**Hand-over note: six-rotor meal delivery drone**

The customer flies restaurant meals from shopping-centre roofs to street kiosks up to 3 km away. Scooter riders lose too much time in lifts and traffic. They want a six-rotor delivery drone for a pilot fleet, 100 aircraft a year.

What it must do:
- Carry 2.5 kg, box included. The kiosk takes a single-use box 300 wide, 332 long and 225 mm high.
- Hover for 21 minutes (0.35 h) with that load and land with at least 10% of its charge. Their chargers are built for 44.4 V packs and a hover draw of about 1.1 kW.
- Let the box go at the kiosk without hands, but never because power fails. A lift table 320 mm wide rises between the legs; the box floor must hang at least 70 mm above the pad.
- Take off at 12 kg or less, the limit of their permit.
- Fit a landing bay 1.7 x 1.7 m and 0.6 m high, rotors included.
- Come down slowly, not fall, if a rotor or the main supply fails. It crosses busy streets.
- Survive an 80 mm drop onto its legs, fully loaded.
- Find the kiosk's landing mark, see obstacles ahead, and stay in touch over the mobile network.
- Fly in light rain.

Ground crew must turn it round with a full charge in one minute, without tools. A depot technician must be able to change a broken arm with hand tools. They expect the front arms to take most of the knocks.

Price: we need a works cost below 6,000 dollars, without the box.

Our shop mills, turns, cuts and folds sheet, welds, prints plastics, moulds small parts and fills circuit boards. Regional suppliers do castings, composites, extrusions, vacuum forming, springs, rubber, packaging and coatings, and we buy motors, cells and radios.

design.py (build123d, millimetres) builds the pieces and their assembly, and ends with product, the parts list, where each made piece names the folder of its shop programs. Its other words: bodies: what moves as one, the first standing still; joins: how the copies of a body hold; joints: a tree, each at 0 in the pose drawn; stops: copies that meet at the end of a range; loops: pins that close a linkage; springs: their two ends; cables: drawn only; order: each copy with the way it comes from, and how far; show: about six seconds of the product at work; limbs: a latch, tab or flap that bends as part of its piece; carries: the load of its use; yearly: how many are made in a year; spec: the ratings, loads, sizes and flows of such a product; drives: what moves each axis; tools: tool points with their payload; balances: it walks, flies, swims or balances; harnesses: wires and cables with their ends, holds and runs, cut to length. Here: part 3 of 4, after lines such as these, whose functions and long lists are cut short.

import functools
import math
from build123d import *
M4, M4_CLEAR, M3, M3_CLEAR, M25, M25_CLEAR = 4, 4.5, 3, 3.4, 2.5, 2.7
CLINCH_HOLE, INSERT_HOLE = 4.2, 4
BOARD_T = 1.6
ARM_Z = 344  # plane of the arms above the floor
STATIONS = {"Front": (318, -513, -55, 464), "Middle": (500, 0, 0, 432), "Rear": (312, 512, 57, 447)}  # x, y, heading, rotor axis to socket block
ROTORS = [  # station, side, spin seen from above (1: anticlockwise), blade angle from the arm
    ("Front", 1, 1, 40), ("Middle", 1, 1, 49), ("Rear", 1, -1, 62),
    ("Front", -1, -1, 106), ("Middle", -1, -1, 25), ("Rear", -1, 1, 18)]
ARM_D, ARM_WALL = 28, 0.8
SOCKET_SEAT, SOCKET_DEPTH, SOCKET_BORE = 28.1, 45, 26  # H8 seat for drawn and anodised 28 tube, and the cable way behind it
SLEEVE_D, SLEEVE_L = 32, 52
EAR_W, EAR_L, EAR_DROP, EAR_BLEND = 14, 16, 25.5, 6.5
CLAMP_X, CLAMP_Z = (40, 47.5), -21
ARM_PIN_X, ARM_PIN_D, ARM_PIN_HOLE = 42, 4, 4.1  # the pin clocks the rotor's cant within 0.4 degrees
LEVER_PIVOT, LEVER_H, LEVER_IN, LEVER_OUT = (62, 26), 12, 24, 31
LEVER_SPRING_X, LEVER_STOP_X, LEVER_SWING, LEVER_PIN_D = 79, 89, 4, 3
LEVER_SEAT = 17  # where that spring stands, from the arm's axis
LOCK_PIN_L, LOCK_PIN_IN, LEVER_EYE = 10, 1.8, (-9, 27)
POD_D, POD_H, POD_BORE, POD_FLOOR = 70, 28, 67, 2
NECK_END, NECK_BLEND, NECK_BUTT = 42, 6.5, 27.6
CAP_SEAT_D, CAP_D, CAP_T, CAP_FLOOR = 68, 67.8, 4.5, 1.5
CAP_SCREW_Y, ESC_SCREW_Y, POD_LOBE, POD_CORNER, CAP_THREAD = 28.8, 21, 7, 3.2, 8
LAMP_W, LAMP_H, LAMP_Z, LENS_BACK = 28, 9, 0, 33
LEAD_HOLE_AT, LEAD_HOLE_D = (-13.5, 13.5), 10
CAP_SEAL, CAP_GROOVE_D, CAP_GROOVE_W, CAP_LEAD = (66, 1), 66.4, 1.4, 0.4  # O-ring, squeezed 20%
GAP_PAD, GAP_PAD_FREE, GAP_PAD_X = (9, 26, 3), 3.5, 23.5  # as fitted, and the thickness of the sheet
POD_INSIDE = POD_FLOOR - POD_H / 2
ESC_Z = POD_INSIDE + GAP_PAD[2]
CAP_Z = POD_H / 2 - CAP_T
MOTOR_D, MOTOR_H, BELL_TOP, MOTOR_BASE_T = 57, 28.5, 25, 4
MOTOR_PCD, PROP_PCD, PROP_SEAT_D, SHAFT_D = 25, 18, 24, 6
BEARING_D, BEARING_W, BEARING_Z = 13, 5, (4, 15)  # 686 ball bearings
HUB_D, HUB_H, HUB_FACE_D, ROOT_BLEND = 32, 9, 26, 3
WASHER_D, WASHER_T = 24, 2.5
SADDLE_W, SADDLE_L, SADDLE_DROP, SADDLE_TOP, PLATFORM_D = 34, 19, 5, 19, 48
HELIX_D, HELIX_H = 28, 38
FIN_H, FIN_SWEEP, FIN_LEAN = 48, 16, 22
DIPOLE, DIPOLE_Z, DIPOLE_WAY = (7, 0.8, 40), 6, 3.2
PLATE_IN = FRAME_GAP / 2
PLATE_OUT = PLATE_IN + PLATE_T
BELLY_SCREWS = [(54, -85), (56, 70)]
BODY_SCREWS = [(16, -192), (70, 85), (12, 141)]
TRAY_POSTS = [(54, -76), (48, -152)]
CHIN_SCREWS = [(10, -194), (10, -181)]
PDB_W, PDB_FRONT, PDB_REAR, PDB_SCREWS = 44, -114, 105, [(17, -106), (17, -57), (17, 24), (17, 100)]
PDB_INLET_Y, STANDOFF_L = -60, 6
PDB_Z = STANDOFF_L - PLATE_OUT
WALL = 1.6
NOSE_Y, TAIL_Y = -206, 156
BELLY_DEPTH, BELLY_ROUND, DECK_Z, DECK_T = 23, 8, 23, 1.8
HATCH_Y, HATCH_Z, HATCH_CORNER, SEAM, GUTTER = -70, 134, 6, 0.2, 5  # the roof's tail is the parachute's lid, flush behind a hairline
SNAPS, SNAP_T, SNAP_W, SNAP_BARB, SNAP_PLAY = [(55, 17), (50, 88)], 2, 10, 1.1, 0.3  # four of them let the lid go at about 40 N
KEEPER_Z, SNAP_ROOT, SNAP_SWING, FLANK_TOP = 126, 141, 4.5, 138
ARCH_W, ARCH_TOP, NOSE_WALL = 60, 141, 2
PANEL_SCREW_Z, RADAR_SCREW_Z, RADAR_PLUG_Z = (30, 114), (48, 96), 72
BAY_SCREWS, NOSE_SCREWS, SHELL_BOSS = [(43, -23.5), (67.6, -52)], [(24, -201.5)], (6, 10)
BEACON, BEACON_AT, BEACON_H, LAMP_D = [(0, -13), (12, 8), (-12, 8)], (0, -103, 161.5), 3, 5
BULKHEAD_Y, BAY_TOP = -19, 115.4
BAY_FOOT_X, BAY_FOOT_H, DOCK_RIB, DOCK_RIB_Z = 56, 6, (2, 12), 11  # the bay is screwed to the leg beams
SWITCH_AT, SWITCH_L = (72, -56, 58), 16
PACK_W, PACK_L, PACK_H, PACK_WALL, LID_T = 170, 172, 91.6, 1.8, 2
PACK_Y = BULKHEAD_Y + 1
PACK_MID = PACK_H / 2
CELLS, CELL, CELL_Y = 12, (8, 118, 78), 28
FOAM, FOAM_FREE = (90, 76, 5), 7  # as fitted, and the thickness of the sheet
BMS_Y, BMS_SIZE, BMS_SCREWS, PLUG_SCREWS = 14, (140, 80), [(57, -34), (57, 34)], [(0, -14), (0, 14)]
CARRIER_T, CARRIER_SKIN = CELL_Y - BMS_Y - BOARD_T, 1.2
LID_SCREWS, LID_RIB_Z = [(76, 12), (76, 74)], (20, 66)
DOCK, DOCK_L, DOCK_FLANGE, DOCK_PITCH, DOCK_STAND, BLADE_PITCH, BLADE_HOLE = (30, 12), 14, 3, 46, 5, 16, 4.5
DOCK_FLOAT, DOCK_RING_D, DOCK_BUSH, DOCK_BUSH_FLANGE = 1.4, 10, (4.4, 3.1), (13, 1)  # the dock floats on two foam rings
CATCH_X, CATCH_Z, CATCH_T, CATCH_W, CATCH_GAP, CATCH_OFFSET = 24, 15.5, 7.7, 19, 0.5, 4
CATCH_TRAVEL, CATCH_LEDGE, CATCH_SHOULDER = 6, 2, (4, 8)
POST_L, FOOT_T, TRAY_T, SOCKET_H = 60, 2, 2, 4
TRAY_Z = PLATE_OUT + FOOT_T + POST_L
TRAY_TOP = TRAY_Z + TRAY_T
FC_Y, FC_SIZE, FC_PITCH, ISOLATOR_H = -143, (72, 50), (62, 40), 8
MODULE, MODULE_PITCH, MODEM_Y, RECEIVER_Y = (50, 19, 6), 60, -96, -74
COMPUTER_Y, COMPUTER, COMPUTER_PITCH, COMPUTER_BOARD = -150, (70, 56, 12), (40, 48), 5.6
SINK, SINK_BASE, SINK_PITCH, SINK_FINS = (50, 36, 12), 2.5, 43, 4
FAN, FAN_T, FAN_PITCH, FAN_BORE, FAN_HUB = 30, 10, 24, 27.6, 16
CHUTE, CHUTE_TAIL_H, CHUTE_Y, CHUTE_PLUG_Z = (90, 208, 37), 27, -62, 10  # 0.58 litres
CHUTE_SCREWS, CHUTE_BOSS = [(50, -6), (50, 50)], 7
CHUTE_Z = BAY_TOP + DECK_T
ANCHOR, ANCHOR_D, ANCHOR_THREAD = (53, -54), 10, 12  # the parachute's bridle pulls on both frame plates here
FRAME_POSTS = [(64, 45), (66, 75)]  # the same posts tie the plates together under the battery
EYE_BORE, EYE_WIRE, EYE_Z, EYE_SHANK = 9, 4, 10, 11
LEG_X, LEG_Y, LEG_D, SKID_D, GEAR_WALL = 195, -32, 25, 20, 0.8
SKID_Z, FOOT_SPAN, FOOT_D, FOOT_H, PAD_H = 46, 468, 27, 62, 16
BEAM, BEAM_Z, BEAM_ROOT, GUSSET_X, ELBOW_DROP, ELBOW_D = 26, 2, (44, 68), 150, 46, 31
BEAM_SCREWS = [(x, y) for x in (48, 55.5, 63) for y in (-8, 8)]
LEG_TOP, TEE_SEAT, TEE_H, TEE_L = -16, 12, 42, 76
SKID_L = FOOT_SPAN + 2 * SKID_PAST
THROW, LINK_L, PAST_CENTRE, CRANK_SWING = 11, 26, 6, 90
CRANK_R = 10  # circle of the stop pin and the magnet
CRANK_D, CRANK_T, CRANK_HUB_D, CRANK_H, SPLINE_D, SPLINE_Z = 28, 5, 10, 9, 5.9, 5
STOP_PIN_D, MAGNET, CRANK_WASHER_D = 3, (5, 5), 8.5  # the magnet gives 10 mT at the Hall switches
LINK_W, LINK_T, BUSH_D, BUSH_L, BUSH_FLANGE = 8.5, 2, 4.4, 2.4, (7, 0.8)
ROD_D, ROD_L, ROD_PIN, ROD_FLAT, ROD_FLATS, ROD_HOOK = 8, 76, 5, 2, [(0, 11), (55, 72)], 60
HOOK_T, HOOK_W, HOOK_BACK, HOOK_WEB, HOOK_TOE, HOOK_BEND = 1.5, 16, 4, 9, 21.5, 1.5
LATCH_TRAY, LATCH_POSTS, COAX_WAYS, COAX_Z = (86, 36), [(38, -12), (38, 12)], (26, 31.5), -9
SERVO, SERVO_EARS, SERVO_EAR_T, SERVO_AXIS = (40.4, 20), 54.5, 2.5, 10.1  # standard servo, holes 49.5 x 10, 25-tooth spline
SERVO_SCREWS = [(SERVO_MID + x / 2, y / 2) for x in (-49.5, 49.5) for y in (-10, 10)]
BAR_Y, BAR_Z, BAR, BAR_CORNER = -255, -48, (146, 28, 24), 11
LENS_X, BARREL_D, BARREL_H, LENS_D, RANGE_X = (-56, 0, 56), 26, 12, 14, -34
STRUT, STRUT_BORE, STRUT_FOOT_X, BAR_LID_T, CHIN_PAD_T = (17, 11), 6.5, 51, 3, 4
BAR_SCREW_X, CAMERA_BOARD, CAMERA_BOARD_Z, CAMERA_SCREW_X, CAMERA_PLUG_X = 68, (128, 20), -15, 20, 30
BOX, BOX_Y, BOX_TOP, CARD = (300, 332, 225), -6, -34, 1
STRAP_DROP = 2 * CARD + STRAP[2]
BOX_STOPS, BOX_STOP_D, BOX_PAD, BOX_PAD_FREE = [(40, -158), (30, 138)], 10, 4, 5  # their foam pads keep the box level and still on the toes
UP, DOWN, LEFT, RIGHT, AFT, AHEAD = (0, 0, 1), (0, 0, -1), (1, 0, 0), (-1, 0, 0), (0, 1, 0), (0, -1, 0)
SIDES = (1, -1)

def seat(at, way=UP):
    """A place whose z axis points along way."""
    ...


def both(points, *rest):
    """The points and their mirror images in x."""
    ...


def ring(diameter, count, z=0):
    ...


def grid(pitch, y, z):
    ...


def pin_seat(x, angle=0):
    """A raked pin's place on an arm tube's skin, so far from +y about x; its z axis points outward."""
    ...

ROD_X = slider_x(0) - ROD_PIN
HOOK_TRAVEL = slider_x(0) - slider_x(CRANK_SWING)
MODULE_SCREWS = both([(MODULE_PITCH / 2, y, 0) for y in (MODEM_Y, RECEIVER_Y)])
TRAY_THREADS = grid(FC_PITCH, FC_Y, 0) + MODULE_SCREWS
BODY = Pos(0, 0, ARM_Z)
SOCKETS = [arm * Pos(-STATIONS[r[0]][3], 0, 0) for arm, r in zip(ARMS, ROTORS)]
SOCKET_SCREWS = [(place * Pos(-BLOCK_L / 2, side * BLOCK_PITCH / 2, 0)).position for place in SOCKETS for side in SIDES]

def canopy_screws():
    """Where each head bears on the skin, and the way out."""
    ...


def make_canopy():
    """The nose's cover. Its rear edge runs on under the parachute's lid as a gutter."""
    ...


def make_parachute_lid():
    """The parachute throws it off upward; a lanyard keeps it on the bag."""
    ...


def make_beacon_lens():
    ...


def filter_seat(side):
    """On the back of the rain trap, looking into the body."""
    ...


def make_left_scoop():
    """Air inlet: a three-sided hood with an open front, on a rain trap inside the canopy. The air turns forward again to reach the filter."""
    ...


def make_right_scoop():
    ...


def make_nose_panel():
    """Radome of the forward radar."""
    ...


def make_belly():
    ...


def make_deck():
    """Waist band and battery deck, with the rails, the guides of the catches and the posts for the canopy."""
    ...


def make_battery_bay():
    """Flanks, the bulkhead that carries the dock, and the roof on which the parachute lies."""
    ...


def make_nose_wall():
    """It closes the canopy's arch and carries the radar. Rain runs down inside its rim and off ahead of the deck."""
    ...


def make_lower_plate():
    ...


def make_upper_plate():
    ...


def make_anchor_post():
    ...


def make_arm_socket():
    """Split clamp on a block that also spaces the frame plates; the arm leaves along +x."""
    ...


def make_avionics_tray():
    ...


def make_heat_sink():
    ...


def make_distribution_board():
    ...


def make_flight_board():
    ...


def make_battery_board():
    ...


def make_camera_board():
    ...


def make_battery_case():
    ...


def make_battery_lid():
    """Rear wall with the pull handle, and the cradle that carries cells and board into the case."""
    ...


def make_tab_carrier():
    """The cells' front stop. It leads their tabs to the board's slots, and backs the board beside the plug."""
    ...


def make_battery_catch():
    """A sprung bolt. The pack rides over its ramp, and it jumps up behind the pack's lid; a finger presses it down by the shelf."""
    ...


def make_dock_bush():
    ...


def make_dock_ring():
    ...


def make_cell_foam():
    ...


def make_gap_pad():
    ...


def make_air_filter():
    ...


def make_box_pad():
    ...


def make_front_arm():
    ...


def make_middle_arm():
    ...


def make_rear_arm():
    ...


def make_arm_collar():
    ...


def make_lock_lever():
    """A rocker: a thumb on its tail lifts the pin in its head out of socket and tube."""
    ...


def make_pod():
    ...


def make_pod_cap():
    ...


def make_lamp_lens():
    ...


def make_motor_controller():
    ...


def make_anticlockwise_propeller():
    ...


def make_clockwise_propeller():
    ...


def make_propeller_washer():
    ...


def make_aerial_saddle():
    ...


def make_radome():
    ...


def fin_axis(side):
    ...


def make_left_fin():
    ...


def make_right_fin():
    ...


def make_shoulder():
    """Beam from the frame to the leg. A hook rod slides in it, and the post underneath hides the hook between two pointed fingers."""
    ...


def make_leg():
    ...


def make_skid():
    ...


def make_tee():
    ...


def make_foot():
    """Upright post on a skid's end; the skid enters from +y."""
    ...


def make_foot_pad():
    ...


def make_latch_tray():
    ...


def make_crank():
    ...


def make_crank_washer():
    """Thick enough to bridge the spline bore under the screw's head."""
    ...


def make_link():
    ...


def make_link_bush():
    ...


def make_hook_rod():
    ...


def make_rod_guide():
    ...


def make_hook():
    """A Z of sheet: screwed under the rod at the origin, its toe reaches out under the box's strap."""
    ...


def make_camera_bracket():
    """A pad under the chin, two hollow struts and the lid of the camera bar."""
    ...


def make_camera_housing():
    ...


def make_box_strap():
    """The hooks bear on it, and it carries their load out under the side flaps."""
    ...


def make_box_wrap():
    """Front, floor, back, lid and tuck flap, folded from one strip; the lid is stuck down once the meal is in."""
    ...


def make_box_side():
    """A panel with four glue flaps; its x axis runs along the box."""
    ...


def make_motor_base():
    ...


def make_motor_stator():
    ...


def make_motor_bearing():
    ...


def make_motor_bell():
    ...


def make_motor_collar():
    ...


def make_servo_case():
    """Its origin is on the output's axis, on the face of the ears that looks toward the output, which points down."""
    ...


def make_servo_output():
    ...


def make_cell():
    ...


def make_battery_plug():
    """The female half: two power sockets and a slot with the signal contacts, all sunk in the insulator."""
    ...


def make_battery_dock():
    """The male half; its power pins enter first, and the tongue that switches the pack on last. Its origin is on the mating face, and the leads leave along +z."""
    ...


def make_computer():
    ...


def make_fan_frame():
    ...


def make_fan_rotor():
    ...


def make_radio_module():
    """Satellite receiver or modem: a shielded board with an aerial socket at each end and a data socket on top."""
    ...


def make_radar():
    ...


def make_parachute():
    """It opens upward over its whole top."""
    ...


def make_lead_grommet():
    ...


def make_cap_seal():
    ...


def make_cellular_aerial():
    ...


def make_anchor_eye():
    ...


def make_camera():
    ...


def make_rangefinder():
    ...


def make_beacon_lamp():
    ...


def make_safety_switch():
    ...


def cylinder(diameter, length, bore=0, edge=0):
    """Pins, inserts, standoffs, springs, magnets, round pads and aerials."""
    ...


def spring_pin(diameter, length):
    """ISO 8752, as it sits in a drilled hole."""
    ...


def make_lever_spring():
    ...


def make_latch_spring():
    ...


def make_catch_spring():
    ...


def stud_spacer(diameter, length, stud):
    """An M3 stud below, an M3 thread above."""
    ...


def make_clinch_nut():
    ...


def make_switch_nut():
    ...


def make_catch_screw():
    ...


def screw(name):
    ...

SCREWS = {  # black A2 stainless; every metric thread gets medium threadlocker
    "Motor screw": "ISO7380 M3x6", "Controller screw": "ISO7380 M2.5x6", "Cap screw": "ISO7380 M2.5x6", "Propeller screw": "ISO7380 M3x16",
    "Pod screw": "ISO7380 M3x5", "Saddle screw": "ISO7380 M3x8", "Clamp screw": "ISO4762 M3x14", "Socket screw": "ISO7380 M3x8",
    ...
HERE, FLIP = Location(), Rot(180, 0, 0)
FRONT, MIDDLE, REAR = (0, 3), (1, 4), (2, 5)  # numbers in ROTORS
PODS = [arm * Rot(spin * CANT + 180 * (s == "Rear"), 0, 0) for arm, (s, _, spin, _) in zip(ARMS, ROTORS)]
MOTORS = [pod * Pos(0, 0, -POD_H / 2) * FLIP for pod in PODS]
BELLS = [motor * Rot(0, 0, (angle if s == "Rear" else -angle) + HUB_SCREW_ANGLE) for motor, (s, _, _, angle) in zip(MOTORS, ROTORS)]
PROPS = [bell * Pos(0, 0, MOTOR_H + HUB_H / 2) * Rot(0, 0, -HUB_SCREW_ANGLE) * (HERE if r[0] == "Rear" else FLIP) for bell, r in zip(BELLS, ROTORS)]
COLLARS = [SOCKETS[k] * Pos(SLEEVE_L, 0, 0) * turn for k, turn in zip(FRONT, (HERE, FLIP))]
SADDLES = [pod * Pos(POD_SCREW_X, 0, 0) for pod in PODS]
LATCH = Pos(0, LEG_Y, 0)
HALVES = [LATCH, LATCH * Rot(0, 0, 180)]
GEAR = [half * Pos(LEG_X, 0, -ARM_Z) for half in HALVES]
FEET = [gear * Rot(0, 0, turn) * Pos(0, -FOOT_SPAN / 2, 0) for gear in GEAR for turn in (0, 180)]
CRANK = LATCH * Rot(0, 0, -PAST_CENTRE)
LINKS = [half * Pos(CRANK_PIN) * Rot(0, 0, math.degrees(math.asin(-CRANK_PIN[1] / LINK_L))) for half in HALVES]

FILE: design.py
LINK_PINS = [link * Pos(x, 0, -BUSH_L - BUSH_FLANGE[1]) for x in (0, LINK_L) for link in LINKS]
HOOKS = [half * Pos(ROD_X + ROD_HOOK, 0, 0) for half in HALVES]
PACK = Pos(0, PACK_Y, DECK_Z)
STACK = PACK * Pos(0, CELL_Y + CELL[1] / 2, PACK_MID)
BMS = PACK * Pos(0, BMS_Y + BOARD_T, PACK_MID) * Rot(90, 0, 0)
DOCK_AT = Pos(0, BULKHEAD_Y, DECK_Z + PACK_MID) * Rot(90, 0, 0)
CATCHES = [Location(Plane(at, x_dir=RIGHT, z_dir=AFT)) for at in both([(CATCH_X, TAIL_Y + CATCH_GAP, 0)])]
CATCH_SCREWS = [catch * Pos(-CATCH_OFFSET, CATCH_Z, 0) for catch in CATCHES]
DOCK_SCREWS = both([(DOCK_PITCH / 2, 0, WALL + DOCK_STAND + DOCK_BUSH[1] + DOCK_BUSH_FLANGE[1])])
COMPUTER_AT = Pos(0, COMPUTER_Y, PLATE_OUT)
SINK_AT = COMPUTER_AT * Pos(0, 0, COMPUTER[2])
FAN_AT = SINK_AT * Pos(0, 0, SINK[2])
FC_AT = Pos(0, FC_Y, TRAY_TOP + ISOLATOR_H)
BAR_AT = Pos(0, BAR_Y, BAR_Z)
BOX_AT = Pos(0, BOX_Y, BOX_TOP)


def seats(points, way=UP, frames=(HERE,)):
    return [frame * seat(p, way) for frame in frames for p in points]


PLACES = {
    "Lower plate": [Pos(0, 0, -PLATE_OUT)],
    "Upper plate": [Pos(0, 0, PLATE_IN)],
    "Lower clinch nut": seats(both(BELLY_SCREWS + CHIN_SCREWS, -PLATE_IN)),
    "Upper clinch nut": seats(both(BODY_SCREWS + TRAY_POSTS, PLATE_IN) + grid(COMPUTER_PITCH, COMPUTER_Y, PLATE_IN), DOWN),
    "Standoff": seats(both(PDB_SCREWS, -PLATE_OUT)),
    "Distribution board": [Pos(0, 0, PDB_Z)],
    "Distribution screw": seats(both(PDB_SCREWS, PDB_Z + BOARD_T)),
    "Arm socket": SOCKETS,
    "Socket screw": [seat((p.X, p.Y, face * PLATE_OUT), (0, 0, face)) for face in (-1, 1) for p in SOCKET_SCREWS],
    "Clamp screw": seats([(x, EAR_W / 2, CLAMP_Z) for x in CLAMP_X], AFT, SOCKETS),
    "Arm pin": [SOCKETS[k] * pin_seat(ARM_PIN_X, 90 - 90 * ROTORS[k][2]) * Pos(0, 0, (SLEEVE_D - ARM_D) / 2) * FLIP for k in MIDDLE + REAR],
    **{f"{station} arm": [PODS[k] * Pos(-NECK_END, 0, 0) for k in pair] for station, pair in zip(STATIONS, (FRONT, MIDDLE, REAR))},
    "Arm collar": COLLARS,
    "Lock lever": COLLARS,
    "Lock pin": [collar * pin_seat(ARM_PIN_X - SLEEVE_L) * Pos(0, 0, -LOCK_PIN_IN) for collar in COLLARS],
    "Lever pivot": seats([(*LEVER_PIVOT, -9)], UP, COLLARS),
    "Lever spring": seats([(LEVER_SPRING_X, LEVER_SEAT, 0)], AFT, COLLARS),
    "Pod": PODS,
    "Pod screw": [SADDLES[k] * seat((0, side * ARM_D / 2, 0), (0, side, 0)) for k in FRONT for side in SIDES],
    "Saddle screw": [SADDLES[k] * seat((0, side * SADDLE_W / 2, 0), (0, side, 0)) for k in MIDDLE + REAR for side in SIDES],
    "Pod cap": [pod * Pos(0, 0, CAP_Z) for pod in PODS],
    "Cap seal": [pod * Pos(0, 0, CAP_Z + CAP_T / 2) for pod in PODS],
    "Lead grommet": [pod * Pos(*LEAD_HOLE_AT, -POD_H / 2) for pod in PODS],
    "Cap screw": seats([(0, side * CAP_SCREW_Y, CAP_Z + CAP_FLOOR) for side in SIDES], UP, PODS),
    "Red lens": [PODS[k] * Pos(0, 0, LAMP_Z) for k in (FRONT[0], MIDDLE[0])],
    "Green lens": [PODS[k] * Pos(0, 0, LAMP_Z) for k in (FRONT[1], MIDDLE[1])],
    "Tail lens": [PODS[k] * Pos(0, 0, LAMP_Z) for k in REAR],
    "Gap pad": [pod * Pos(GAP_PAD_X, 0, POD_INSIDE) for pod in PODS],
    "Motor controller": [pod * Pos(0, 0, ESC_Z) for pod in PODS],
    "Controller screw": seats([(0, side * ESC_SCREW_Y, ESC_Z + BOARD_T) for side in SIDES], UP, PODS),
    "Motor base": MOTORS,
    "Motor stator": MOTORS,
    "Motor bearing": [motor * Pos(0, 0, z) for motor in MOTORS for z in BEARING_Z],
    "Motor bell": BELLS,
    "Motor collar": BELLS,
    "Motor screw": seats(ring(MOTOR_PCD, 4, POD_INSIDE), UP, PODS),
    "Anticlockwise propeller": [prop for prop, r in zip(PROPS, ROTORS) if r[2] > 0],
    "Clockwise propeller": [prop for prop, r in zip(PROPS, ROTORS) if r[2] < 0],
    "Propeller washer": [bell * Pos(0, 0, MOTOR_H + HUB_H) for bell in BELLS],
    "Propeller screw": seats(ring(PROP_PCD, 3, MOTOR_H + HUB_H + WASHER_T), UP, BELLS),
    "Aerial saddle": [SADDLES[k] for k in MIDDLE],
    "Satellite aerial": [SADDLES[k] * Pos(0, 0, SADDLE_TOP) for k in MIDDLE],
    "Radome": [SADDLES[k] * Pos(0, 0, SADDLE_TOP) for k in MIDDLE],
    "Left fin": [SADDLES[REAR[0]]],
    "Right fin": [SADDLES[REAR[1]]],
    "Cellular aerial": [SADDLES[k] * fin_axis(side) * Pos(0, 0, DIPOLE_Z) for k, side in zip(REAR, SIDES)],
    "Shoulder": HALVES,
    "Beam screw": [half * seat((x, y, face * PLATE_OUT), (0, 0, face)) for face in (-1, 1) for half in HALVES for x, y in BEAM_SCREWS],
    "Leg": [gear * Pos(0, 0, SKID_Z + TEE_SEAT) for gear in GEAR],
    "Tee": [gear * Pos(0, 0, SKID_Z) for gear in GEAR],
    "Skid": seats([(0, -SKID_L / 2, SKID_Z)], AFT, GEAR),
    "Foot": FEET,
    "Foot pad": FEET,
    "Latch tray": [LATCH],
    "Latch screw": seats(both(LATCH_POSTS, -PLATE_OUT), DOWN, [LATCH]),
    "Servo case": [LATCH * Pos(0, 0, PLATE_OUT)],
    "Servo output": [CRANK * Pos(0, 0, SPLINE_Z)],
    "Servo screw": seats([(x, y, PLATE_OUT + SERVO_EAR_T) for x, y in SERVO_SCREWS], UP, [LATCH]),
    "Crank": [CRANK],
    "Crank washer": [CRANK * FLIP],
    "Crank screw": [CRANK * FLIP * Pos(0, 0, LINK_T)],

    "Stop pin": [CRANK * Pos(0, CRANK_R, 0) * Rot(0, 0, -90)],
    "Magnet": [CRANK * Pos(0, -CRANK_R, 0)],
    "Link": [link * Pos(0, 0, -(BUSH_L + LINK_T) / 2) for link in LINKS],
    "Link bush": LINK_PINS,
    "Link screw": [pin * FLIP for pin in LINK_PINS],
    "Hook rod": [half * Pos(ROD_X, 0, BEAM_Z) for half in HALVES],
    "Rod guide": seats([(BEAM_ROOT[0], 0, BEAM_Z)], LEFT, HALVES),
    "Latch spring": seats([(ROD_X + ROD_L, 0, BEAM_Z)], LEFT, HALVES),
    "Hook": HOOKS,
    "Hook screw": seats([(0, 0, -HOOK_T)], DOWN, HOOKS),
    "Belly": [HERE],
    "Box pad": seats(both(BOX_STOPS, BOX_TOP + BOX_PAD), DOWN),
    "Belly screw": seats(both(BELLY_SCREWS, -BELLY_DEPTH), DOWN),
    "Camera bracket": [HERE],
    "Chin screw": seats(both(CHIN_SCREWS, -BELLY_DEPTH - CHIN_PAD_T), DOWN),
    "Camera housing": [BAR_AT],
    "Camera board": [BAR_AT * Pos(0, 0, CAMERA_BOARD_Z)],
    "Camera": [BAR_AT * Pos(x, 0, CAMERA_BOARD_Z) * FLIP for x in LENS_X],
    "Rangefinder": [BAR_AT * Pos(RANGE_X, 0, CAMERA_BOARD_Z) * FLIP],
    "Camera board screw": seats(both([(CAMERA_SCREW_X, 0, CAMERA_BOARD_Z + BOARD_T)]), UP, [BAR_AT]),
    "Bar screw": seats(both([(BAR_SCREW_X, 0, BAR_LID_T)]), UP, [BAR_AT]),
    "Deck": [HERE],
    "Battery bay": [HERE],
    "Nose wall": [HERE],
    "Shell screw": seats(both(BAY_SCREWS + NOSE_SCREWS, DECK_Z - DECK_T), DOWN),
    "Body screw": seats(both(BODY_SCREWS, PLATE_OUT + FOOT_T)),
    "Bay screw": seats(both([(BAY_FOOT_X, LEG_Y)], PLATE_OUT + BAY_FOOT_H)),
    "Anchor post": seats(both([ANCHOR], -PLATE_IN) + both(FRAME_POSTS, -PLATE_IN)),
    "Anchor screw": seats(both([ANCHOR], -PLATE_OUT), DOWN),
    "Post screw": seats(both(FRAME_POSTS, -PLATE_OUT), DOWN) + seats(both(FRAME_POSTS, PLATE_OUT)),
    "Anchor eye": [Pos(at) for at in both([ANCHOR], PLATE_OUT)],
    "Radar": [Pos(0, NOSE_Y, 0)],
    "Radar screw": seats([(0, NOSE_Y + NOSE_WALL, z) for z in RADAR_SCREW_Z], AFT),
    "Nose panel": [Pos(0, NOSE_Y, 0)],
    "Panel screw": seats([(0, NOSE_Y + NOSE_WALL, z) for z in PANEL_SCREW_Z], AFT),
    "Battery dock": [DOCK_AT],
    "Dock ring": seats(both([(DOCK_PITCH / 2, 0, WALL + DOCK_STAND)]), UP, [DOCK_AT]),
    "Dock bush": seats(DOCK_SCREWS, DOWN, [DOCK_AT]),
    "Dock screw": seats(DOCK_SCREWS, UP, [DOCK_AT]),
    "Safety switch": [seat(SWITCH_AT, LEFT)],
    "Switch nut": [seat(SWITCH_AT, RIGHT) * Pos(0, 0, 5)],
    "Parachute insert": seats(both(CHUTE_SCREWS, CHUTE_Z + CHUTE_BOSS)),
    "Parachute": [Pos(0, 0, CHUTE_Z)],
    "Parachute screw": seats(both(CHUTE_SCREWS, CHUTE_Z + CHUTE_BOSS + FOOT_T)),
    "Catch insert": CATCH_SCREWS,
    "Battery catch": CATCHES,
    "Catch spring": seats([(CATCH_OFFSET, CATCH_LEDGE, CATCH_T / 2)], AFT, CATCHES),
    "Catch screw": CATCH_SCREWS,
    "Computer": [COMPUTER_AT],
    "Computer screw": seats(grid(COMPUTER_PITCH, 0, COMPUTER_BOARD), UP, [COMPUTER_AT]),
    "Heat sink": [SINK_AT],
    "Sink screw": seats(both([(SINK_PITCH / 2, 0, SINK_BASE)]), UP, [SINK_AT]),
    "Fan frame": [FAN_AT],
    "Fan rotor": [FAN_AT],
    "Fan screw": seats(grid((FAN_PITCH, FAN_PITCH), 0, FAN_T), UP, [FAN_AT]),
    "Tray post": seats(both(TRAY_POSTS, PLATE_OUT + FOOT_T)),
    "Avionics tray": [Pos(0, 0, TRAY_Z)],
    "Tray clinch nut": seats(TRAY_THREADS, DOWN, [Pos(0, 0, TRAY_Z)]),
    "Tray screw": seats(both(TRAY_POSTS, TRAY_TOP)),
    "Isolator": seats(grid(FC_PITCH, FC_Y, TRAY_TOP)),
    "Flight board": [FC_AT],
    "Flight board screw": seats(grid(FC_PITCH, 0, BOARD_T), UP, [FC_AT]),
    "Modem": [Pos(0, MODEM_Y, TRAY_TOP)],
    "Satellite receiver": [Pos(0, RECEIVER_Y, TRAY_TOP)],
    "Module screw": seats(MODULE_SCREWS, UP, [Pos(0, 0, TRAY_TOP + BOARD_T)]),
    "Canopy": [HERE],
    "Beacon lens": [Pos(BEACON_AT)],
    "Beacon lamp": [Pos(BEACON_AT)],
    "Left scoop": [HERE],
    "Right scoop": [HERE],
    "Air filter": [Location(filter_seat(side)) for side in SIDES],
    "Canopy screw": [seat(at, out) for at, out in canopy_screws()],
    "Parachute lid": [HERE],
    "Battery case": [PACK],
    "Battery lid": [PACK * Pos(0, PACK_L, 0)],
    "Lid screw": seats([(x, PACK_L + LID_T, z) for x, z in both(LID_SCREWS)], AFT, [PACK]),
    "Cell": [PACK * Pos((k - (CELLS - 1) / 2) * CELL[0], CELL_Y, PACK_MID) * Rot(0, 180 * k, 0) for k in range(CELLS)],  # plus tab up and down in turn
    "Cell foam": [STACK * Location(Plane(Vector(way) * (reach / 2 + FOAM[2] - FOAM_FREE), x_dir=along, z_dir=way)) for way, along, reach in (
        (AFT, LEFT, CELL[1]), (LEFT, AFT, CELLS * CELL[0]), (RIGHT, AFT, CELLS * CELL[0]), (UP, LEFT, CELL[2]), (DOWN, LEFT, CELL[2]))],
    "Battery board": [BMS],
    "Battery plug": [BMS * Pos(0, 0, BOARD_T)],
    "Tab carrier": [BMS * Pos(0, 0, -CARRIER_T)],
    "Carrier screw": seats(both(BMS_SCREWS, BOARD_T), UP, [BMS]),
    "Battery board screw": seats([(x, y, BOARD_T) for x, y in PLUG_SCREWS], UP, [BMS]),
    "Box wrap": [BOX_AT],
    "Box strap": [BOX_AT * Pos(0, LEG_Y - BOX_Y, -STRAP_DROP)],
    "Box side": [BOX_AT * Location(Plane((side * BOX[0] / 2, 0, -BOX[2] / 2), x_dir=AFT, z_dir=(-side, 0, 0))) for side in SIDES],
}


def placed(name, piece=None):
    piece = piece or screw(name)
    return [BODY * place * piece for place in PLACES[name]]


if __name__ == "__main__":
    assembly = Compound(children=[
        *placed("Lower plate", make_lower_plate()),  # Lower plate
        *placed("Upper plate", make_upper_plate()),  # Upper plate
        *placed("Lower clinch nut", make_clinch_nut()),  # Lower clinch nut
        *placed("Upper clinch nut", make_clinch_nut()),  # Upper clinch nut
        *placed("Standoff", cylinder(CLINCH_HOLE, STANDOFF_L, M3)),  # Standoff
        *placed("Distribution board", make_distribution_board()),  # Distribution board
        *placed("Distribution screw"),  # Distribution screw
        *placed("Arm socket", make_arm_socket()),  # Arm socket
        *placed("Socket screw"),  # Socket screw
        *placed("Clamp screw"),  # Clamp screw
        *placed("Arm pin", spring_pin(ARM_PIN_HOLE, 5)),  # Arm pin
        *placed("Front arm", make_front_arm()),  # Front arm
        *placed("Middle arm", make_middle_arm()),  # Middle arm
        *placed("Rear arm", make_rear_arm()),  # Rear arm
        *placed("Arm collar", make_arm_collar()),  # Arm collar
        *placed("Lock lever", make_lock_lever()),  # Lock lever
        *placed("Lock pin", cylinder(ARM_PIN_D, LOCK_PIN_L, edge=0.5)),  # Lock pin
        *placed("Lever pivot", cylinder(3, 18, edge=0.3)),  # Lever pivot
        *placed("Lever spring", make_lever_spring()),  # Lever spring
        *placed("Pod", make_pod()),  # Pod
        *placed("Pod screw"),  # Pod screw
        *placed("Saddle screw"),  # Saddle screw
        *placed("Pod cap", make_pod_cap()),  # Pod cap
        *placed("Cap seal", make_cap_seal()),  # Cap seal
        *placed("Lead grommet", make_lead_grommet()),  # Lead grommet
        *placed("Cap screw"),  # Cap screw
        *placed("Red lens", make_lamp_lens()),  # Red lens
        *placed("Green lens", make_lamp_lens()),  # Green lens
        *placed("Tail lens", make_lamp_lens()),  # Tail lens
        *placed("Gap pad", make_gap_pad()),  # Gap pad
        *placed("Motor controller", make_motor_controller()),  # Motor controller
        *placed("Controller screw"),  # Controller screw
        *placed("Motor base", make_motor_base()),  # Motor base
        *placed("Motor stator", make_motor_stator()),  # Motor stator
        *placed("Motor bearing", make_motor_bearing()),  # Motor bearing
        *placed("Motor bell", make_motor_bell()),  # Motor bell
        *placed("Motor collar", make_motor_collar()),  # Motor collar
        *placed("Motor screw"),  # Motor screw
        *placed("Anticlockwise propeller", make_anticlockwise_propeller()),  # Anticlockwise propeller
        *placed("Clockwise propeller", make_clockwise_propeller()),  # Clockwise propeller
        *placed("Propeller washer", make_propeller_washer()),  # Propeller washer
        *placed("Propeller screw"),  # Propeller screw
        *placed("Aerial saddle", make_aerial_saddle()),  # Aerial saddle
        *placed("Satellite aerial", cylinder(HELIX_D, HELIX_H, edge=1)),  # Satellite aerial
        *placed("Radome", make_radome()),  # Radome
        *placed("Left fin", make_left_fin()),  # Left fin
        *placed("Right fin", make_right_fin()),  # Right fin
        *placed("Cellular aerial", make_cellular_aerial()),  # Cellular aerial
        *placed("Shoulder", make_shoulder()),  # Shoulder
        *placed("Beam screw"),  # Beam screw
        *placed("Leg", make_leg()),  # Leg
        *placed("Tee", make_tee()),  # Tee
        *placed("Skid", make_skid()),  # Skid
        *placed("Foot", make_foot()),  # Foot
        *placed("Foot pad", make_foot_pad()),  # Foot pad
        *placed("Latch tray", make_latch_tray()),  # Latch tray
        *placed("Latch screw"),  # Latch screw
        *placed("Servo case", make_servo_case()),  # Servo case
        *placed("Servo output", make_servo_output()),  # Servo output
        *placed("Servo screw"),  # Servo screw
        *placed("Crank", make_crank()),  # Crank
        *placed("Crank washer", make_crank_washer()),  # Crank washer
        *placed("Crank screw"),  # Crank screw
        *placed("Stop pin", spring_pin(STOP_PIN_D, 10)),  # Stop pin
        *placed("Magnet", cylinder(*MAGNET)),  # Magnet
        *placed("Link", make_link()),  # Link
        *placed("Link bush", make_link_bush()),  # Link bush
        *placed("Link screw"),  # Link screw
        *placed("Hook rod", make_hook_rod()),  # Hook rod
        *placed("Rod guide", make_rod_guide()),  # Rod guide
        *placed("Latch spring", make_latch_spring()),  # Latch spring
        *placed("Hook", make_hook()),  # Hook
        *placed("Hook screw"),  # Hook screw
        *placed("Belly", make_belly()),  # Belly
        *placed("Box pad", make_box_pad()),  # Box pad
        *placed("Belly screw"),  # Belly screw
        *placed("Camera bracket", make_camera_bracket()),  # Camera bracket
        *placed("Chin screw"),  # Chin screw
        *placed("Camera housing", make_camera_housing()),  # Camera housing
        *placed("Camera board", make_camera_board()),  # Camera board
        *placed("Camera", make_camera()),  # Camera
        *placed("Rangefinder", make_rangefinder()),  # Rangefinder
        *placed("Camera board screw"),  # Camera board screw
        *placed("Bar screw"),  # Bar screw
        *placed("Deck", make_deck()),  # Deck
        *placed("Battery bay", make_battery_bay()),  # Battery bay
        *placed("Nose wall", make_nose_wall()),  # Nose wall
        *placed("Shell screw"),  # Shell screw
        *placed("Body screw"),  # Body screw
        *placed("Bay screw"),  # Bay screw
        *placed("Anchor post", make_anchor_post()),  # Anchor post
        *placed("Anchor screw"),  # Anchor screw
        *placed("Post screw"),  # Post screw
        *placed("Anchor eye", make_anchor_eye()),  # Anchor eye
        *placed("Radar", make_radar()),  # Radar
        *placed("Radar screw"),  # Radar screw
        *placed("Nose panel", make_nose_panel()),  # Nose panel
        *placed("Panel screw"),  # Panel screw
        *placed("Battery dock", make_battery_dock()),  # Battery dock
        *placed("Dock ring", make_dock_ring()),  # Dock ring
        *placed("Dock bush", make_dock_bush()),  # Dock bush
        *placed("Dock screw"),  # Dock screw
        *placed("Safety switch", make_safety_switch()),  # Safety switch
        *placed("Switch nut", make_switch_nut()),  # Switch nut
        *placed("Parachute insert", cylinder(INSERT_HOLE, -4, M3)),  # Parachute insert
        *placed("Parachute", make_parachute()),  # Parachute
        *placed("Parachute screw"),  # Parachute screw
        *placed("Catch insert", cylinder(INSERT_HOLE, -6, M3)),  # Catch insert
        *placed("Battery catch", make_battery_catch()),  # Battery catch
        *placed("Catch spring", make_catch_spring()),  # Catch spring
        *placed("Catch screw", make_catch_screw()),  # Catch screw
        *placed("Computer", make_computer()),  # Computer
        *placed("Computer screw"),  # Computer screw
        *placed("Heat sink", make_heat_sink()),  # Heat sink
        *placed("Sink screw"),  # Sink screw
        *placed("Fan frame", make_fan_frame()),  # Fan frame
        *placed("Fan rotor", make_fan_rotor()),  # Fan rotor
        *placed("Fan screw"),  # Fan screw
        *placed("Tray post", stud_spacer(5.5, POST_L, 6)),  # Tray post
        *placed("Avionics tray", make_avionics_tray()),  # Avionics tray
        *placed("Tray clinch nut", make_clinch_nut()),  # Tray clinch nut
        *placed("Tray screw"),  # Tray screw
        *placed("Isolator", stud_spacer(8, ISOLATOR_H, 4)),  # Isolator
        *placed("Flight board", make_flight_board()),  # Flight board
        *placed("Flight board screw"),  # Flight board screw
        *placed("Modem", make_radio_module()),  # Modem
        *placed("Satellite receiver", make_radio_module()),  # Satellite receiver
        *placed("Module screw"),  # Module screw
        *placed("Canopy", make_canopy()),  # Canopy
        *placed("Beacon lens", make_beacon_lens()),  # Beacon lens
        *placed("Beacon lamp", make_beacon_lamp()),  # Beacon lamp
        *placed("Left scoop", make_left_scoop()),  # Left scoop
        *placed("Right scoop", make_right_scoop()),  # Right scoop
        *placed("Air filter", make_air_filter()),  # Air filter
        *placed("Canopy screw"),  # Canopy screw
        *placed("Parachute lid", make_parachute_lid()),  # Parachute lid
        *placed("Battery case", make_battery_case()),  # Battery case
        *placed("Battery lid", make_battery_lid()),  # Battery lid
        *placed("Lid screw"),  # Lid screw
        *placed("Cell", make_cell()),  # Cell
        *placed("Cell foam", make_cell_foam()),  # Cell foam
        *placed("Battery board", make_battery_board()),  # Battery board
        *placed("Battery plug", make_battery_plug()),  # Battery plug
        *placed("Tab carrier", make_tab_carrier()),  # Tab carrier
        *placed("Carrier screw"),  # Carrier screw
        *placed("Battery board screw"),  # Battery board screw
        *placed("Box wrap", make_box_wrap()),  # Box wrap
        *placed("Box strap", make_box_strap()),  # Box strap
        *placed("Box side", make_box_side()),  # Box side
    ])

# ---- The product


def point(frame, x=0, y=0, z=0):
    return [round(v, 3) for v in (BODY * frame * Pos(x, y, z)).position]


def heading(frame, way):
    return [round(v, 6) for v in (frame * Pos(way)).position - frame.position]


def every(*names):
    return [f"{name}-{k + 1}" for name in names for k in range(len(PLACES[name]))]


def share(name, k, among):
    """The copies of a piece that belong to the k-th of so many like groups."""
    count = len(PLACES[name]) // among
    return every(name)[k * count:(k + 1) * count]


def joined(small, large, how):
    return [[copy, host, how] for k, host in enumerate(every(large)) for copy in share(small, k, len(PLACES[large]))]


def put(copies, way=None, travel=30, frame=HERE):
    step = {"put": [copies] if isinstance(copies, str) else copies}
    return step | {"from": heading(frame, way), "travel": travel} if way else step


def driven_in(name):
    """One step for each copy, along its own axis."""
    return [put(copy, UP, 20, place) for copy, place in zip(every(name), PLACES[name])]


def group(name, steps, way, travel, frame=HERE):
    return [{"group": name, "steps": steps}, put(f"@{name}", way, travel, frame)]


def made(material, finish, *names, **more):
    return {name: {"folder": name.lower().replace(" ", "_"), "material": material, "finish": finish} | more for name in names}


def bought(name, material, finish, grams, threads=()):
    return {"bought": name, "material": material, "finish": finish, "grams": grams} | ({"threads": list(threads)} if threads else {})


def tapped(points, way, depth, male=False, d=M3, pitch=0.5):
    return [{"male": male, "d": d, "pitch": pitch, "from": list(p), "to": list(Vector(p) + Vector(way) * depth)} for p in points]


MOTOR = "brushless outrunner motor 5010, 150 KV, 44.4 V, 650 W peak"
SERVO_UNIT = "sealed metal-gear servo 40 x 20, 12 V, 1.5 N m"
FAN_UNIT = "brushless motor fan 30 x 30 x 10, 5 V 0.6 W"
BLACK, YELLOW, ANODISED = "#35373b plastic", "#f7c000", "#35373b anodised"
ORIGIN = [(0, 0, 0)]

PIECES = {
    **made("PA12", f"{YELLOW} paint", "Canopy", "Parachute lid", "Nose panel"),
    **made("PA12", BLACK, "Deck", "Battery bay", "Nose wall", "Belly", "Left scoop", "Right scoop", "Battery case", "Battery lid", "Battery catch", "Tab carrier",
           "Arm collar", "Lock lever", "Aerial saddle", "Left fin", "Right fin", "Shoulder", "Tee", "Foot", "Latch tray", "Camera bracket", "Camera housing"),
    **made("PA12", "#4a4d53 plastic", "Radome"),
    **made("PC", "#ff4a4a plastic", "Red lens", folder="lamp_lens"),
    **made("PC", "#3ce08c plastic", "Green lens", folder="lamp_lens"),
    **made("PC", "clear", "Tail lens", folder="lamp_lens"),
    **made("acrylic", "clear", "Beacon lens"),
    **made("PA6-GF30", BLACK, "Anticlockwise propeller", "Clockwise propeller"),
    **made("aluminium 6061-T6", ANODISED, "Lower plate", "Upper plate", "Avionics tray", "Arm socket", "Pod", "Pod cap", "Propeller washer", "Crank", "Hook rod",
           "Anchor post"),
    **made("aluminium 7075-T6", ANODISED, "Front arm", "Middle arm", "Rear arm", "Leg", "Skid"),
    **made("aluminium 6063-T6", ANODISED, "Heat sink"),
    **made("stainless steel 304", "stainless steel", "Hook", "Link", "Crank washer", "Lever spring", "Latch spring", "Catch spring"),
    **made("brass C360", "brass", "Link bush", "Dock bush"),
    **made("acetal (POM)", "white plastic", "Rod guide"),
    **made("rubber EPDM", "black rubber", "Foot pad"),
    **made("silicone", "grey rubber", "Gap pad"),  # a soft, ceramic-filled grade
    **made("foam", "dark grey foam", "Cell foam", "Dock ring", "Box pad", "Air filter"),
    **made("FR4", "green", "Motor controller", "Distribution board", "Flight board", "Battery board", "Camera board"),
    **made("card", "white card", "Box wrap", "Box side", "Box strap"),
    "Motor base": bought(MOTOR, "aluminium 7075", "black anodised", 26, tapped(ring(MOTOR_PCD, 4), UP, MOTOR_BASE_T)),
    "Motor stator": bought(MOTOR, "copper on silicon steel", "copper", 74),
    "Motor bearing": bought(MOTOR, "bearing steel", "steel", 2.5),
    "Motor bell": bought(MOTOR, "aluminium and steel", "black anodised", 64, tapped(ring(PROP_PCD, 3, MOTOR_H), DOWN, 5.5)),
    "Motor collar": bought(MOTOR, "stainless steel", "steel", 1),
    "Servo case": bought(SERVO_UNIT, "pa6, glass-filled", "black plastic", 58.8),
    "Servo output": bought(SERVO_UNIT, "brass", "brass", 1.2, tapped(ORIGIN, UP, 6)),
    "Fan frame": bought(FAN_UNIT, "pbt, glass-filled", "black plastic", 5),
    "Fan rotor": bought(FAN_UNIT, "pbt, glass-filled", "dark grey plastic", 3),
    "Cell": bought("lithium pouch cell 3.7 V, 11 Ah, 10 C, 8 x 78 x 118, with nickel solder tabs", "aluminium foil laminate", "aluminium", 152),
    "Battery plug": bought("blind-mate battery connector, female, touch-proof, 2 x 80 A and 4 signal contacts, for a board", "pa6, glass-filled", "black plastic", 12),
    "Battery dock": bought("blind-mate battery connector, male, 2 x 80 A, 3 signal contacts and a bridged presence contact that mate last, flanged", "pa6, glass-filled", "black plastic", 13),
    "Computer": bought("vision computer module on its carrier, 12 V 10 W", "FR4", "green plastic", 60, tapped(both([(SINK_PITCH / 2, 0, COMPUTER[2])]), DOWN, 5)),
    "Modem": bought("LTE modem module, two aerials, 5 V 2.5 W", "FR4", "tin", 14),
    "Satellite receiver": bought("RTK satellite receiver module, two aerials, 5 V 1 W", "FR4", "tin", 14),
    "Satellite aerial": bought("helical GNSS aerial 28 x 38 with coax lead", "FR4", "copper", 14),
    "Cellular aerial": bought("LTE printed dipole 40 x 7, 1710 to 2690 MHz, with coax lead", "FR4", "black plastic", 1.5),
    "Radar": bought("77 GHz obstacle radar module, 5 V 2 W", "pbt", "grey plastic", 35, tapped([(0, 0, z) for z in RADAR_SCREW_Z], AHEAD, 6)),
    "Camera": bought("USB global-shutter camera module with M12 lens, 5 V 0.6 W", "pc", "black plastic", 6),
    "Rangefinder": bought("laser rangefinder module, 5 V 0.3 W", "pc", "black plastic", 1.5),
    "Parachute": bought("drone parachute for 12 kg with gas ejector, two-leg bridle, and a backup cell that also feeds its trigger", "ripstop nylon in a plastic case", "dark grey plastic", 360),
    "Anchor eye": bought("eye bolt M4, 50 kg, stainless A2", "stainless steel", "stainless steel", 7, tapped(ORIGIN, DOWN, EYE_SHANK, True, M4, 0.7)),
    "Beacon lamp": bought("flat-top LED 5 mm, white, 3 V 60 mA, with leads", "epoxy", "clear", 0.4),
    "Safety switch": bought("sealed latching push switch M8, 24 V 1 A", "brass", "black plastic", 5, tapped(ORIGIN, DOWN, 12, True, 8, 0.75)),
    "Tray post": bought("hexagon standoff M3 x 60, male-female, aluminium", "aluminium", "aluminium", 4.2,
                        tapped(ORIGIN, DOWN, 6, True) + tapped([(0, 0, POST_L)], DOWN, 6)),
    "Isolator": bought("vibration isolator M3, 8 x 8, stud and thread", "steel and silicone", "blue plastic", 1.3,
                       tapped(ORIGIN, DOWN, 4, True) + tapped([(0, 0, ISOLATOR_H)], DOWN, 6)),
    "Lead grommet": bought("cable grommet 5 x 8 x 11 for a 2 mm wall", "rubber EPDM", "black rubber", 0.3),
    "Cap seal": {"bought": "ORING {}x{}".format(*CAP_SEAL), "material": "rubber EPDM"},
    "Catch screw": bought("shoulder screw 4 x 8, M3, stainless", "stainless steel", "stainless steel", 1.9, tapped([(0, 0, -1.5)], DOWN, 5.5, True)),
    "Arm pin": bought("slotted spring pin ISO 8752 4 x 5, stainless", "stainless spring steel", "stainless steel", 0.3),
    "Stop pin": bought("slotted spring pin ISO 8752 3 x 10, stainless", "stainless spring steel", "stainless steel", 0.3),
    **{name: {"bought": size} for name, size in {
        "Lower clinch nut": "CLINCH M3", "Upper clinch nut": "CLINCH M3", "Standoff": "STANDOFF M3x6", "Parachute insert": "INSERT M3x4",
        "Tray clinch nut": "CLINCH M3", "Catch insert": "INSERT M3x6", "Switch nut": "ISO4035 M8x0.75",
        "Lock pin": "ISO2338 4x10", "Lever pivot": "ISO2338 3x18", "Magnet": "MAGNET 5x5"}.items()},
    **{name: {"bought": size, "material": "stainless steel 304", "finish": "blackened steel"} for name, size in SCREWS.items()},
    "Cap screw": bought("sealing screw M2.5 x 6, button head with an O-ring under it", "stainless steel 304", "blackened steel", 0.4, tapped(ORIGIN, DOWN, 6, True, M25, 0.45)),
}

ROTOR_NAMES = [f"{station.lower()} {'left' if side > 0 else 'right'}" for station, side, _, _ in ROTORS]
TUBES = [f"{station} arm-{SIDES.index(side) + 1}" for station, side, _, _ in ROTORS]
LENSES = ["Red lens-1", "Red lens-2", "Tail lens-1", "Green lens-1", "Green lens-2", "Tail lens-2"]
PROPELLERS = [f"{'Anticlockwise' if r[2] > 0 else 'Clockwise'} propeller-{[q[2] for q in ROTORS[:k + 1]].count(r[2])}" for k, r in enumerate(ROTORS)]
FINS = ["Left fin-1", "Right fin-1"]
HANDS = list(enumerate(("left", "right"), 1))

BODIES = {
    "frame": ["Lower plate-1"],
    **{f"{name} rotor": [f"Motor bell-{k + 1}", f"Motor collar-{k + 1}", PROPELLERS[k], f"Propeller washer-{k + 1}", *share("Propeller screw", k, 6)]
       for k, name in enumerate(ROTOR_NAMES)},
    "crank": every("Crank", "Servo output", "Crank washer", "Crank screw", "Stop pin", "Magnet") + share("Link bush", 0, 2) + share("Link screw", 0, 2),
    **{f"{hand} link": [f"Link-{n}"] for n, hand in HANDS},
    **{f"{hand} hook": [f"Hook rod-{n}", f"Hook-{n}", f"Hook screw-{n}", f"Link bush-{n + 2}", f"Link screw-{n + 2}"] for n, hand in HANDS},
    **{f"{hand} arm lock": [f"Lock lever-{n}", f"Lock pin-{n}"] for n, hand in HANDS},
    **{f"{hand} catch": [f"Battery catch-{n}"] for n, hand in HANDS},
    "fan": ["Fan rotor-1"],
    "battery": every("Battery case", "Battery lid", "Lid screw", "Cell", "Cell foam", "Battery board", "Battery plug", "Battery board screw", "Tab carrier", "Carrier screw"),
    "parachute lid": ["Parachute lid-1"],
    "box": every("Box wrap", "Box side", "Box strap"),
}


def joint(name, kind, frame, at=(0, 0, 0), axis=UP, on="frame", moves=None, **more):
    return {"name": name, "type": kind, "on": on, "moves": moves or name, "at": point(frame, *at), "axis": heading(frame, axis)} | more


BOX_FALL = ARM_Z + BOX_TOP - BOX[2]
SNAP_REACH = SNAP_T / 2 + SNAP_BARB + SEAM
LIMBS = [{"name": f"lid snap {n}", "of": "Parachute lid-1", "box": [[x - SNAP_REACH, y - SNAP_W / 2 - SEAM, KEEPER_Z - 6], [x + SNAP_REACH, y + SNAP_W / 2 + SEAM, SNAP_ROOT]],
          "at": point(HERE, x, y, SNAP_ROOT), "axis": [0, math.copysign(1, x), 0], "range": [0, SNAP_SWING]}
         for n, (x, y) in enumerate(both([(x - SNAP_T / 2, y) for x, y in SNAPS]), 1)]
JOINTS = [
    *[joint(f"{name} rotor", "hinge", prop) for name, prop in zip(ROTOR_NAMES, PROPS)],
    joint("latch", "hinge", LATCH, moves="crank", range=[0, CRANK_SWING]),
    *[joint(f"{hand} link", "hinge", LINKS[n - 1], on="crank") for n, hand in HANDS],
    *[joint(f"{hand} hook", "slide", HALVES[n - 1], (BEAM_ROOT[1], 0, BEAM_Z), LEFT, range=[-round(HOOK_TRAVEL + 0.1, 1), 0.1]) for n, hand in HANDS],
    *[joint(f"{hand} arm lock", "hinge", COLLARS[n - 1], LEVER_PIVOT, DOWN, range=[0, LEVER_SWING]) for n, hand in HANDS],
    *[joint(f"{hand} catch", "slide", CATCHES[n - 1], (0, CATCH_Z, CATCH_T / 2), AHEAD, range=[0, CATCH_TRAVEL]) for n, hand in HANDS],
    joint("fan", "hinge", FAN_AT),
    joint("battery", "slide", PACK, axis=AFT, range=[0, PACK_L + 10], comes_out=True, after={f"{hand} catch": CATCH_TRAVEL for _, hand in HANDS}),
    joint("parachute lid", "slide", HERE, (0, CHUTE_Y + CHUTE[1] / 2, SNAP_ROOT), range=[0, 60], comes_out=True, holds_by="load",  # the ejector's gas throws it
          after={limb["name"]: SNAP_SWING for limb in LIMBS}),
    joint("box", "slide", BOX_AT, axis=DOWN, range=[0, BOX_FALL], comes_out=True, holds_by="load", after={"latch": CRANK_SWING}),
]

JOINS = [
    *joined("Lower clinch nut", "Lower plate", "press"), *joined("Standoff", "Lower plate", "press"), *joined("Upper clinch nut", "Upper plate", "press"),
    *joined("Tray clinch nut", "Avionics tray", "press"),
    *[[tube, f"Arm socket-{k + 1}", "clamp"] for k, tube in enumerate(TUBES)],
    *[[tube, f"Pod-{k + 1}", "glue"] for k, tube in enumerate(TUBES)],
    *[[lens, f"Pod-{k + 1}", "glue"] for k, lens in enumerate(LENSES)],
    *[[pin, f"Arm socket-{k + 1}", "press"] for pin, k in zip(every("Arm pin"), MIDDLE + REAR)],
    *joined("Gap pad", "Pod", "glue"), *joined("Box pad", "Belly", "glue"),  # self-adhesive, like the cell foam
    *joined("Arm collar", "Front arm", "glue"), *joined("Lock pin", "Lock lever", "glue"), *joined("Lever pivot", "Arm collar", "glue"),
    *joined("Satellite aerial", "Aerial saddle", "glue"), *joined("Radome", "Aerial saddle", "glue"),
    *[[aerial, fin, "glue"] for aerial, fin in zip(every("Cellular aerial"), FINS)],
    *joined("Leg", "Shoulder", "glue"), *joined("Leg", "Tee", "glue"), *joined("Skid", "Tee", "glue"), *joined("Foot", "Skid", "glue"),
    *joined("Foot pad", "Foot", "press"),  # stretched over a barb
    *joined("Stop pin", "Crank", "press"), *joined("Magnet", "Crank", "glue"),
    *joined("Camera", "Camera board", "solder"), *joined("Rangefinder", "Camera board", "solder"),
    *joined("Parachute insert", "Battery bay", "press"), *joined("Catch insert", "Deck", "press"),  # knurled, and melted in
    *joined("Beacon lamp", "Canopy", "glue"),
    ["Air filter-1", "Left scoop-1", "glue"], ["Air filter-2", "Right scoop-1", "glue"],
    *joined("Left scoop", "Canopy", "glue"), *joined("Right scoop", "Canopy", "glue"), *joined("Beacon lens", "Canopy", "glue"),
    *joined("Cell", "Battery board", "solder"), *joined("Battery plug", "Battery board", "solder"),
    *[[foam, "Battery lid-1" if k < 3 else "Cell-6", "glue"] for k, foam in enumerate(every("Cell foam"))],
    *joined("Box side", "Box wrap", "glue"), *joined("Box side", "Box strap", "glue"),
]


def arm_steps(k):
    pod, n, station, hand = PODS[k], k + 1, ROTORS[k][0], SIDES.index(ROTORS[k][1]) + 1
    motor = [f"Motor {part}-{n}" for part in ("base", "stator", "bell", "collar")] + share("Motor bearing", k, 6)
    steps = [put(f"Pod-{n}"), put(LENSES[k], LEFT, 15, pod), put(f"Lead grommet-{n}", DOWN, 10, pod), put(TUBES[k], RIGHT, 30, pod),
             put(motor, DOWN, 20, pod), put(share("Motor screw", k, 6), UP, 40, pod),
             put(f"Gap pad-{n}", UP, 40, pod), put(f"Motor controller-{n}", UP, 40, pod), put(share("Controller screw", k, 6), UP, 40, pod),
             *group(f"cap {n}", [put(f"Pod cap-{n}"), put(f"Cap seal-{n}", DOWN, 10, pod)], UP, 15, pod), put(share("Cap screw", k, 6), UP, 15, pod)]
    if station == "Front":
        steps += [put(f"Arm collar-{hand}", RIGHT, 150, pod)]
    elif station == "Middle":
        steps += [put(f"{name}-{hand}", UP, 50, pod) for name in ("Aerial saddle", "Satellite aerial", "Radome")]
    else:
        steps += group(f"fin {hand}", [put(FINS[hand - 1]), put(f"Cellular aerial-{hand}", UP, FIN_H, PLACES["Cellular aerial"][hand - 1])], UP, 30, pod)
    screws = share("Pod screw", hand - 1, 2) if station == "Front" else share("Saddle screw", (MIDDLE + REAR).index(k), 4)
    steps += [put(screws[0], AFT, 15, pod), put(screws[1], AHEAD, 15, pod)]
    return group(f"{ROTOR_NAMES[k]} arm", steps, LEFT, SOCKET_DEPTH + 15, pod)

def gear_steps(n, hand):
    half, feet, pads = HALVES[n - 1], share("Foot", n - 1, 2), share("Foot pad", n - 1, 2)
    return group(f"{hand} leg frame", [
        put(f"Shoulder-{n}"), put(f"Latch spring-{n}", RIGHT, 100, half), put(f"Rod guide-{n}", RIGHT, 40, half), put(f"Leg-{n}", DOWN, 40), put(f"Tee-{n}", DOWN, 40),
        put(f"Skid-{n}", AFT, 300), put(feet[0], AHEAD, 40, half), put(feet[1], AFT, 40, half), put(pads, DOWN, 20)], LEFT, 80, half)


ORDER = [
    put("Lower plate-1"), put(every("Lower clinch nut"), UP, 10), put(every("Standoff"), DOWN, 10),
    put(every("Arm socket", "Anchor post"), UP), put(share("Socket screw", 0, 2) + every("Anchor screw") + share("Post screw", 0, 2), DOWN),
    put("Distribution board-1", UP, 50), put(every("Distribution screw"), UP, 50),
    *group("latch", [
        put("Latch tray-1"), put(every("Servo case", "Servo output"), UP), put(every("Servo screw"), UP, 45),
        *group("crank", [put("Crank-1"), put("Stop pin-1", UP, 15), put("Magnet-1", DOWN, 10)], DOWN, 35),
        put("Crank washer-1", DOWN), put("Crank screw-1", DOWN),
        put(every("Link"), DOWN), put("Hook rod-1", LEFT), put("Hook rod-2", RIGHT), put(every("Link bush"), DOWN), put(every("Link screw"), DOWN)], UP, 50),
    put(every("Latch screw"), DOWN),
    *[step for k in range(len(ROTORS)) for step in arm_steps(k)],
    *[put(pin, DOWN, 10, place) for pin, place in zip(every("Arm pin"), PLACES["Arm pin"])],
    *[step for n, hand in HANDS for step in (
        put(f"Lever spring-{n}", AFT, 20, COLLARS[n - 1]),
        *group(f"{hand} lever", [put(f"Lock lever-{n}"), put(f"Lock pin-{n}", DOWN, 15, PLACES["Lock pin"][n - 1])], UP, 25, PLACES["Lock pin"][n - 1]),
        put(f"Lever pivot-{n}", UP))],
    *[put(share("Clamp screw", k, 6), AFT, 18, place) for k, place in enumerate(SOCKETS)],
    *[step for n, hand in HANDS for step in gear_steps(n, hand)],
    put(share("Beam screw", 0, 2), DOWN), put(every("Hook"), DOWN, 40), put(every("Hook screw"), DOWN, 45),
    *group("upper plate", [put("Upper plate-1"), put(every("Upper clinch nut"), DOWN, 10)], UP, 50),
    put(share("Socket screw", 1, 2) + share("Beam screw", 1, 2) + share("Post screw", 1, 2) + every("Anchor eye"), UP),
    put("Belly-1", DOWN, 45), put(every("Belly screw"), DOWN), put(every("Box pad"), DOWN),
    put("Camera bracket-1", DOWN), put(every("Chin screw"), DOWN),
    *group("camera bar", [
        put("Camera housing-1"), *group("cameras", [put("Camera board-1"), put(every("Camera", "Rangefinder"), DOWN, 10)], UP, 45),
        put(every("Camera board screw"), UP)], DOWN, 20),
    put(every("Bar screw"), UP, 15),
    *group("upper body", [
        put("Deck-1"), put(every("Battery bay", "Nose wall"), UP), put(every("Shell screw"), DOWN),
        put(every("Parachute insert"), UP), put(every("Catch insert"), AFT, 10),
        put("Radar-1", AHEAD, 15), put(every("Radar screw"), AFT, 15), put("Nose panel-1", AHEAD, 20), put(every("Panel screw"), AFT, 15),
        put("Battery dock-1", AHEAD, 30), *[put(every(name), AHEAD, 20) for name in ("Dock ring", "Dock bush", "Dock screw")],
        put("Safety switch-1", LEFT), put("Switch nut-1", RIGHT, 15)], UP, 70),
    put(every("Body screw"), UP), put(every("Bay screw"), UP, 130),
    put("Computer-1", UP, 130), put(every("Computer screw"), UP), put("Heat sink-1", UP), put(every("Sink screw"), UP),
    put(every("Fan frame", "Fan rotor"), UP), put(every("Fan screw"), UP),
    put(every("Tray post"), UP), *group("tray", [put("Avionics tray-1"), put(every("Tray clinch nut"), DOWN, 10)], UP, 70),
    put(every("Tray screw"), UP), put(every("Isolator"), UP),
    put(every("Flight board", "Modem", "Satellite receiver"), UP, 60), put(every("Flight board screw", "Module screw"), UP),
    put("Parachute-1", UP), put(every("Parachute screw"), UP),
    *group("canopy", [
        put("Canopy-1"), put("Beacon lens-1", UP, 10), put("Beacon lamp-1", DOWN, 10),
        put("Left scoop-1", RIGHT, 22), put("Right scoop-1", LEFT, 22), *driven_in("Air filter")], UP, 140),
    *driven_in("Canopy screw"), put("Parachute lid-1", UP, 50),
    *[put(copies, UP, 20, bell) for k, bell in enumerate(BELLS) for copies in (PROPELLERS[k], f"Propeller washer-{k + 1}", share("Propeller screw", k, 6))],
    *group("battery", [
        put("Battery lid-1"), put(every("Cell foam")[:3], UP, 90), *[put(cell, UP, 90) for cell in every("Cell")],
        put("Tab carrier-1", AHEAD, 25), *group("battery board", [put("Battery board-1"), put("Battery plug-1", AHEAD, 10)], AHEAD, 20),
        put(every("Carrier screw", "Battery board screw"), AHEAD, 30),
        put("Cell foam-4", UP, 10), put("Cell foam-5", DOWN, 10), put("Battery case-1", AHEAD, PACK_L + 20), put(every("Lid screw"), AFT, 15)], AFT, PACK_L + 30),
    *[step for n, hand in HANDS for step in group(f"{hand} catch", [put(f"Battery catch-{n}"), put(f"Catch spring-{n}", DOWN, 25)], AFT, 15)],
    put(every("Catch screw"), AFT, 20),
    {"group": "box", "steps": [  # the packer lays the strap in after the meal and folds the lid down last
        put("Box wrap-1"), put("Box side-1", LEFT), put("Box strap-1", RIGHT, BOX[0]), put("Box side-2", RIGHT)]},
    put("@box", DOWN, 35),  # the servo holds the latch open for this step
]

# Supply rails
#   44.4 V  battery, 25 A in hover and 75 A at peak, 80 A fuse, switched on only in a dock; AWG10 to the distribution board; a 15 A fuse for each arm
#   12 V    converter on the distribution board with its own 2 A fuse, 2.3 A: computer, which feeds its fan and the cameras with 5 V; latch servo, behind 1.5 A
#   5 V     converter on the distribution board with its own 1 A fuse, 1.5 A: latch sensors; flight board, which feeds the beacon,
#           and modem, receiver, radar and parachute through a resettable fuse each
#   3.7 V   the parachute's backup cell, 0.01 A: it keeps the monitor alive when the 5 V rail or the battery is lost
#   12 V    converter on each motor controller, 0.1 A: gate drivers, controller and navigation lamp
# Drivers and inputs
#   rotor motors: the controller in each pod (limited to 15 A by its shunt, sensorless, brakes electrically), by the arm harness and the motor leads
#   latch servo, its two Hall switches and the box sensor: flight board, by the signal harness, the distribution board and the servo lead
#   fan, cameras, rangefinder: computer, by the fan lead and the camera harness
#   radar, satellite receiver, modem, battery monitor, beacon: flight board, each by its own harness; aerials by coax
#   safety switch: shuts the gate that all six throttles pass; the monitor shuts it too before it fires the parachute
PDB, FC = "Distribution board-1", "Flight board-1"
THIN, COLOURS = "AWG28 PTFE", {"GND": "black", "RETURN": "black", "VBAT": "red", "+12V": "yellow", "SERVO_12V": "yellow",
                               **dict.fromkeys(("+5V", "MODEM_5V", "GNSS_5V", "RADAR_5V", "CHUTE_5V"), "red")}
# An arm's wires are glued only to the arm, and their plugs pass the socket's bore, so that the arm is changed as one unit.
ROOT_X, TUBE_R = SLEEVE_L - SOCKET_DEPTH + 5, ARM_D / 2 - ARM_WALL
ARM_CUTS = {"Front": (62, 102, 416), "Middle": (49, 58, 381), "Rear": (97, 88, 396)}  # free lengths: power plug, throttle plug, tube
COAX_CUTS = {"Middle": (388, 112, 130), "Rear": (404, 212, 140)}  # tube, frame, riser


def on_board(board, number, **more):
    return {"board": board, "ref": f"J{number}"} | more


def on_unit(copy, by, frame, at, out, row=LEFT, **more):
    return {"on": copy, "by": by, "at": point(frame, *at), "out": heading(frame, out), "row": heading(frame, row)} | more


def glued(copy, frame, at, along=LEFT):
    return {"by": "glue", "on": copy, "at": point(frame, *at), "along": heading(frame, along)}


def via(*points, frame=HERE):
    return [point(frame, *at) for at in points]


def lead(name, after, first, second, way, nets, size=THIN, amps=0.5, cover=None, holds=None):
    """A harness that joins two ends pin for pin."""
    wires = [[net, f"a.{pin}", f"b.{pin}", f"{size} {COLOURS.get(net.split('>')[0], ('white', 'blue', 'green')[pin % 3])}", amps if net in COLOURS or size != THIN else 0.06]
             for pin, net in enumerate(nets, 1)]
    run = ["a", *way, "b"]
    return {"name": name, "after": after, "ends": {"a": first, "b": second}, "holds": holds or {}, "runs": [{"via": run, "cover": cover} if cover else run], "wires": wires}
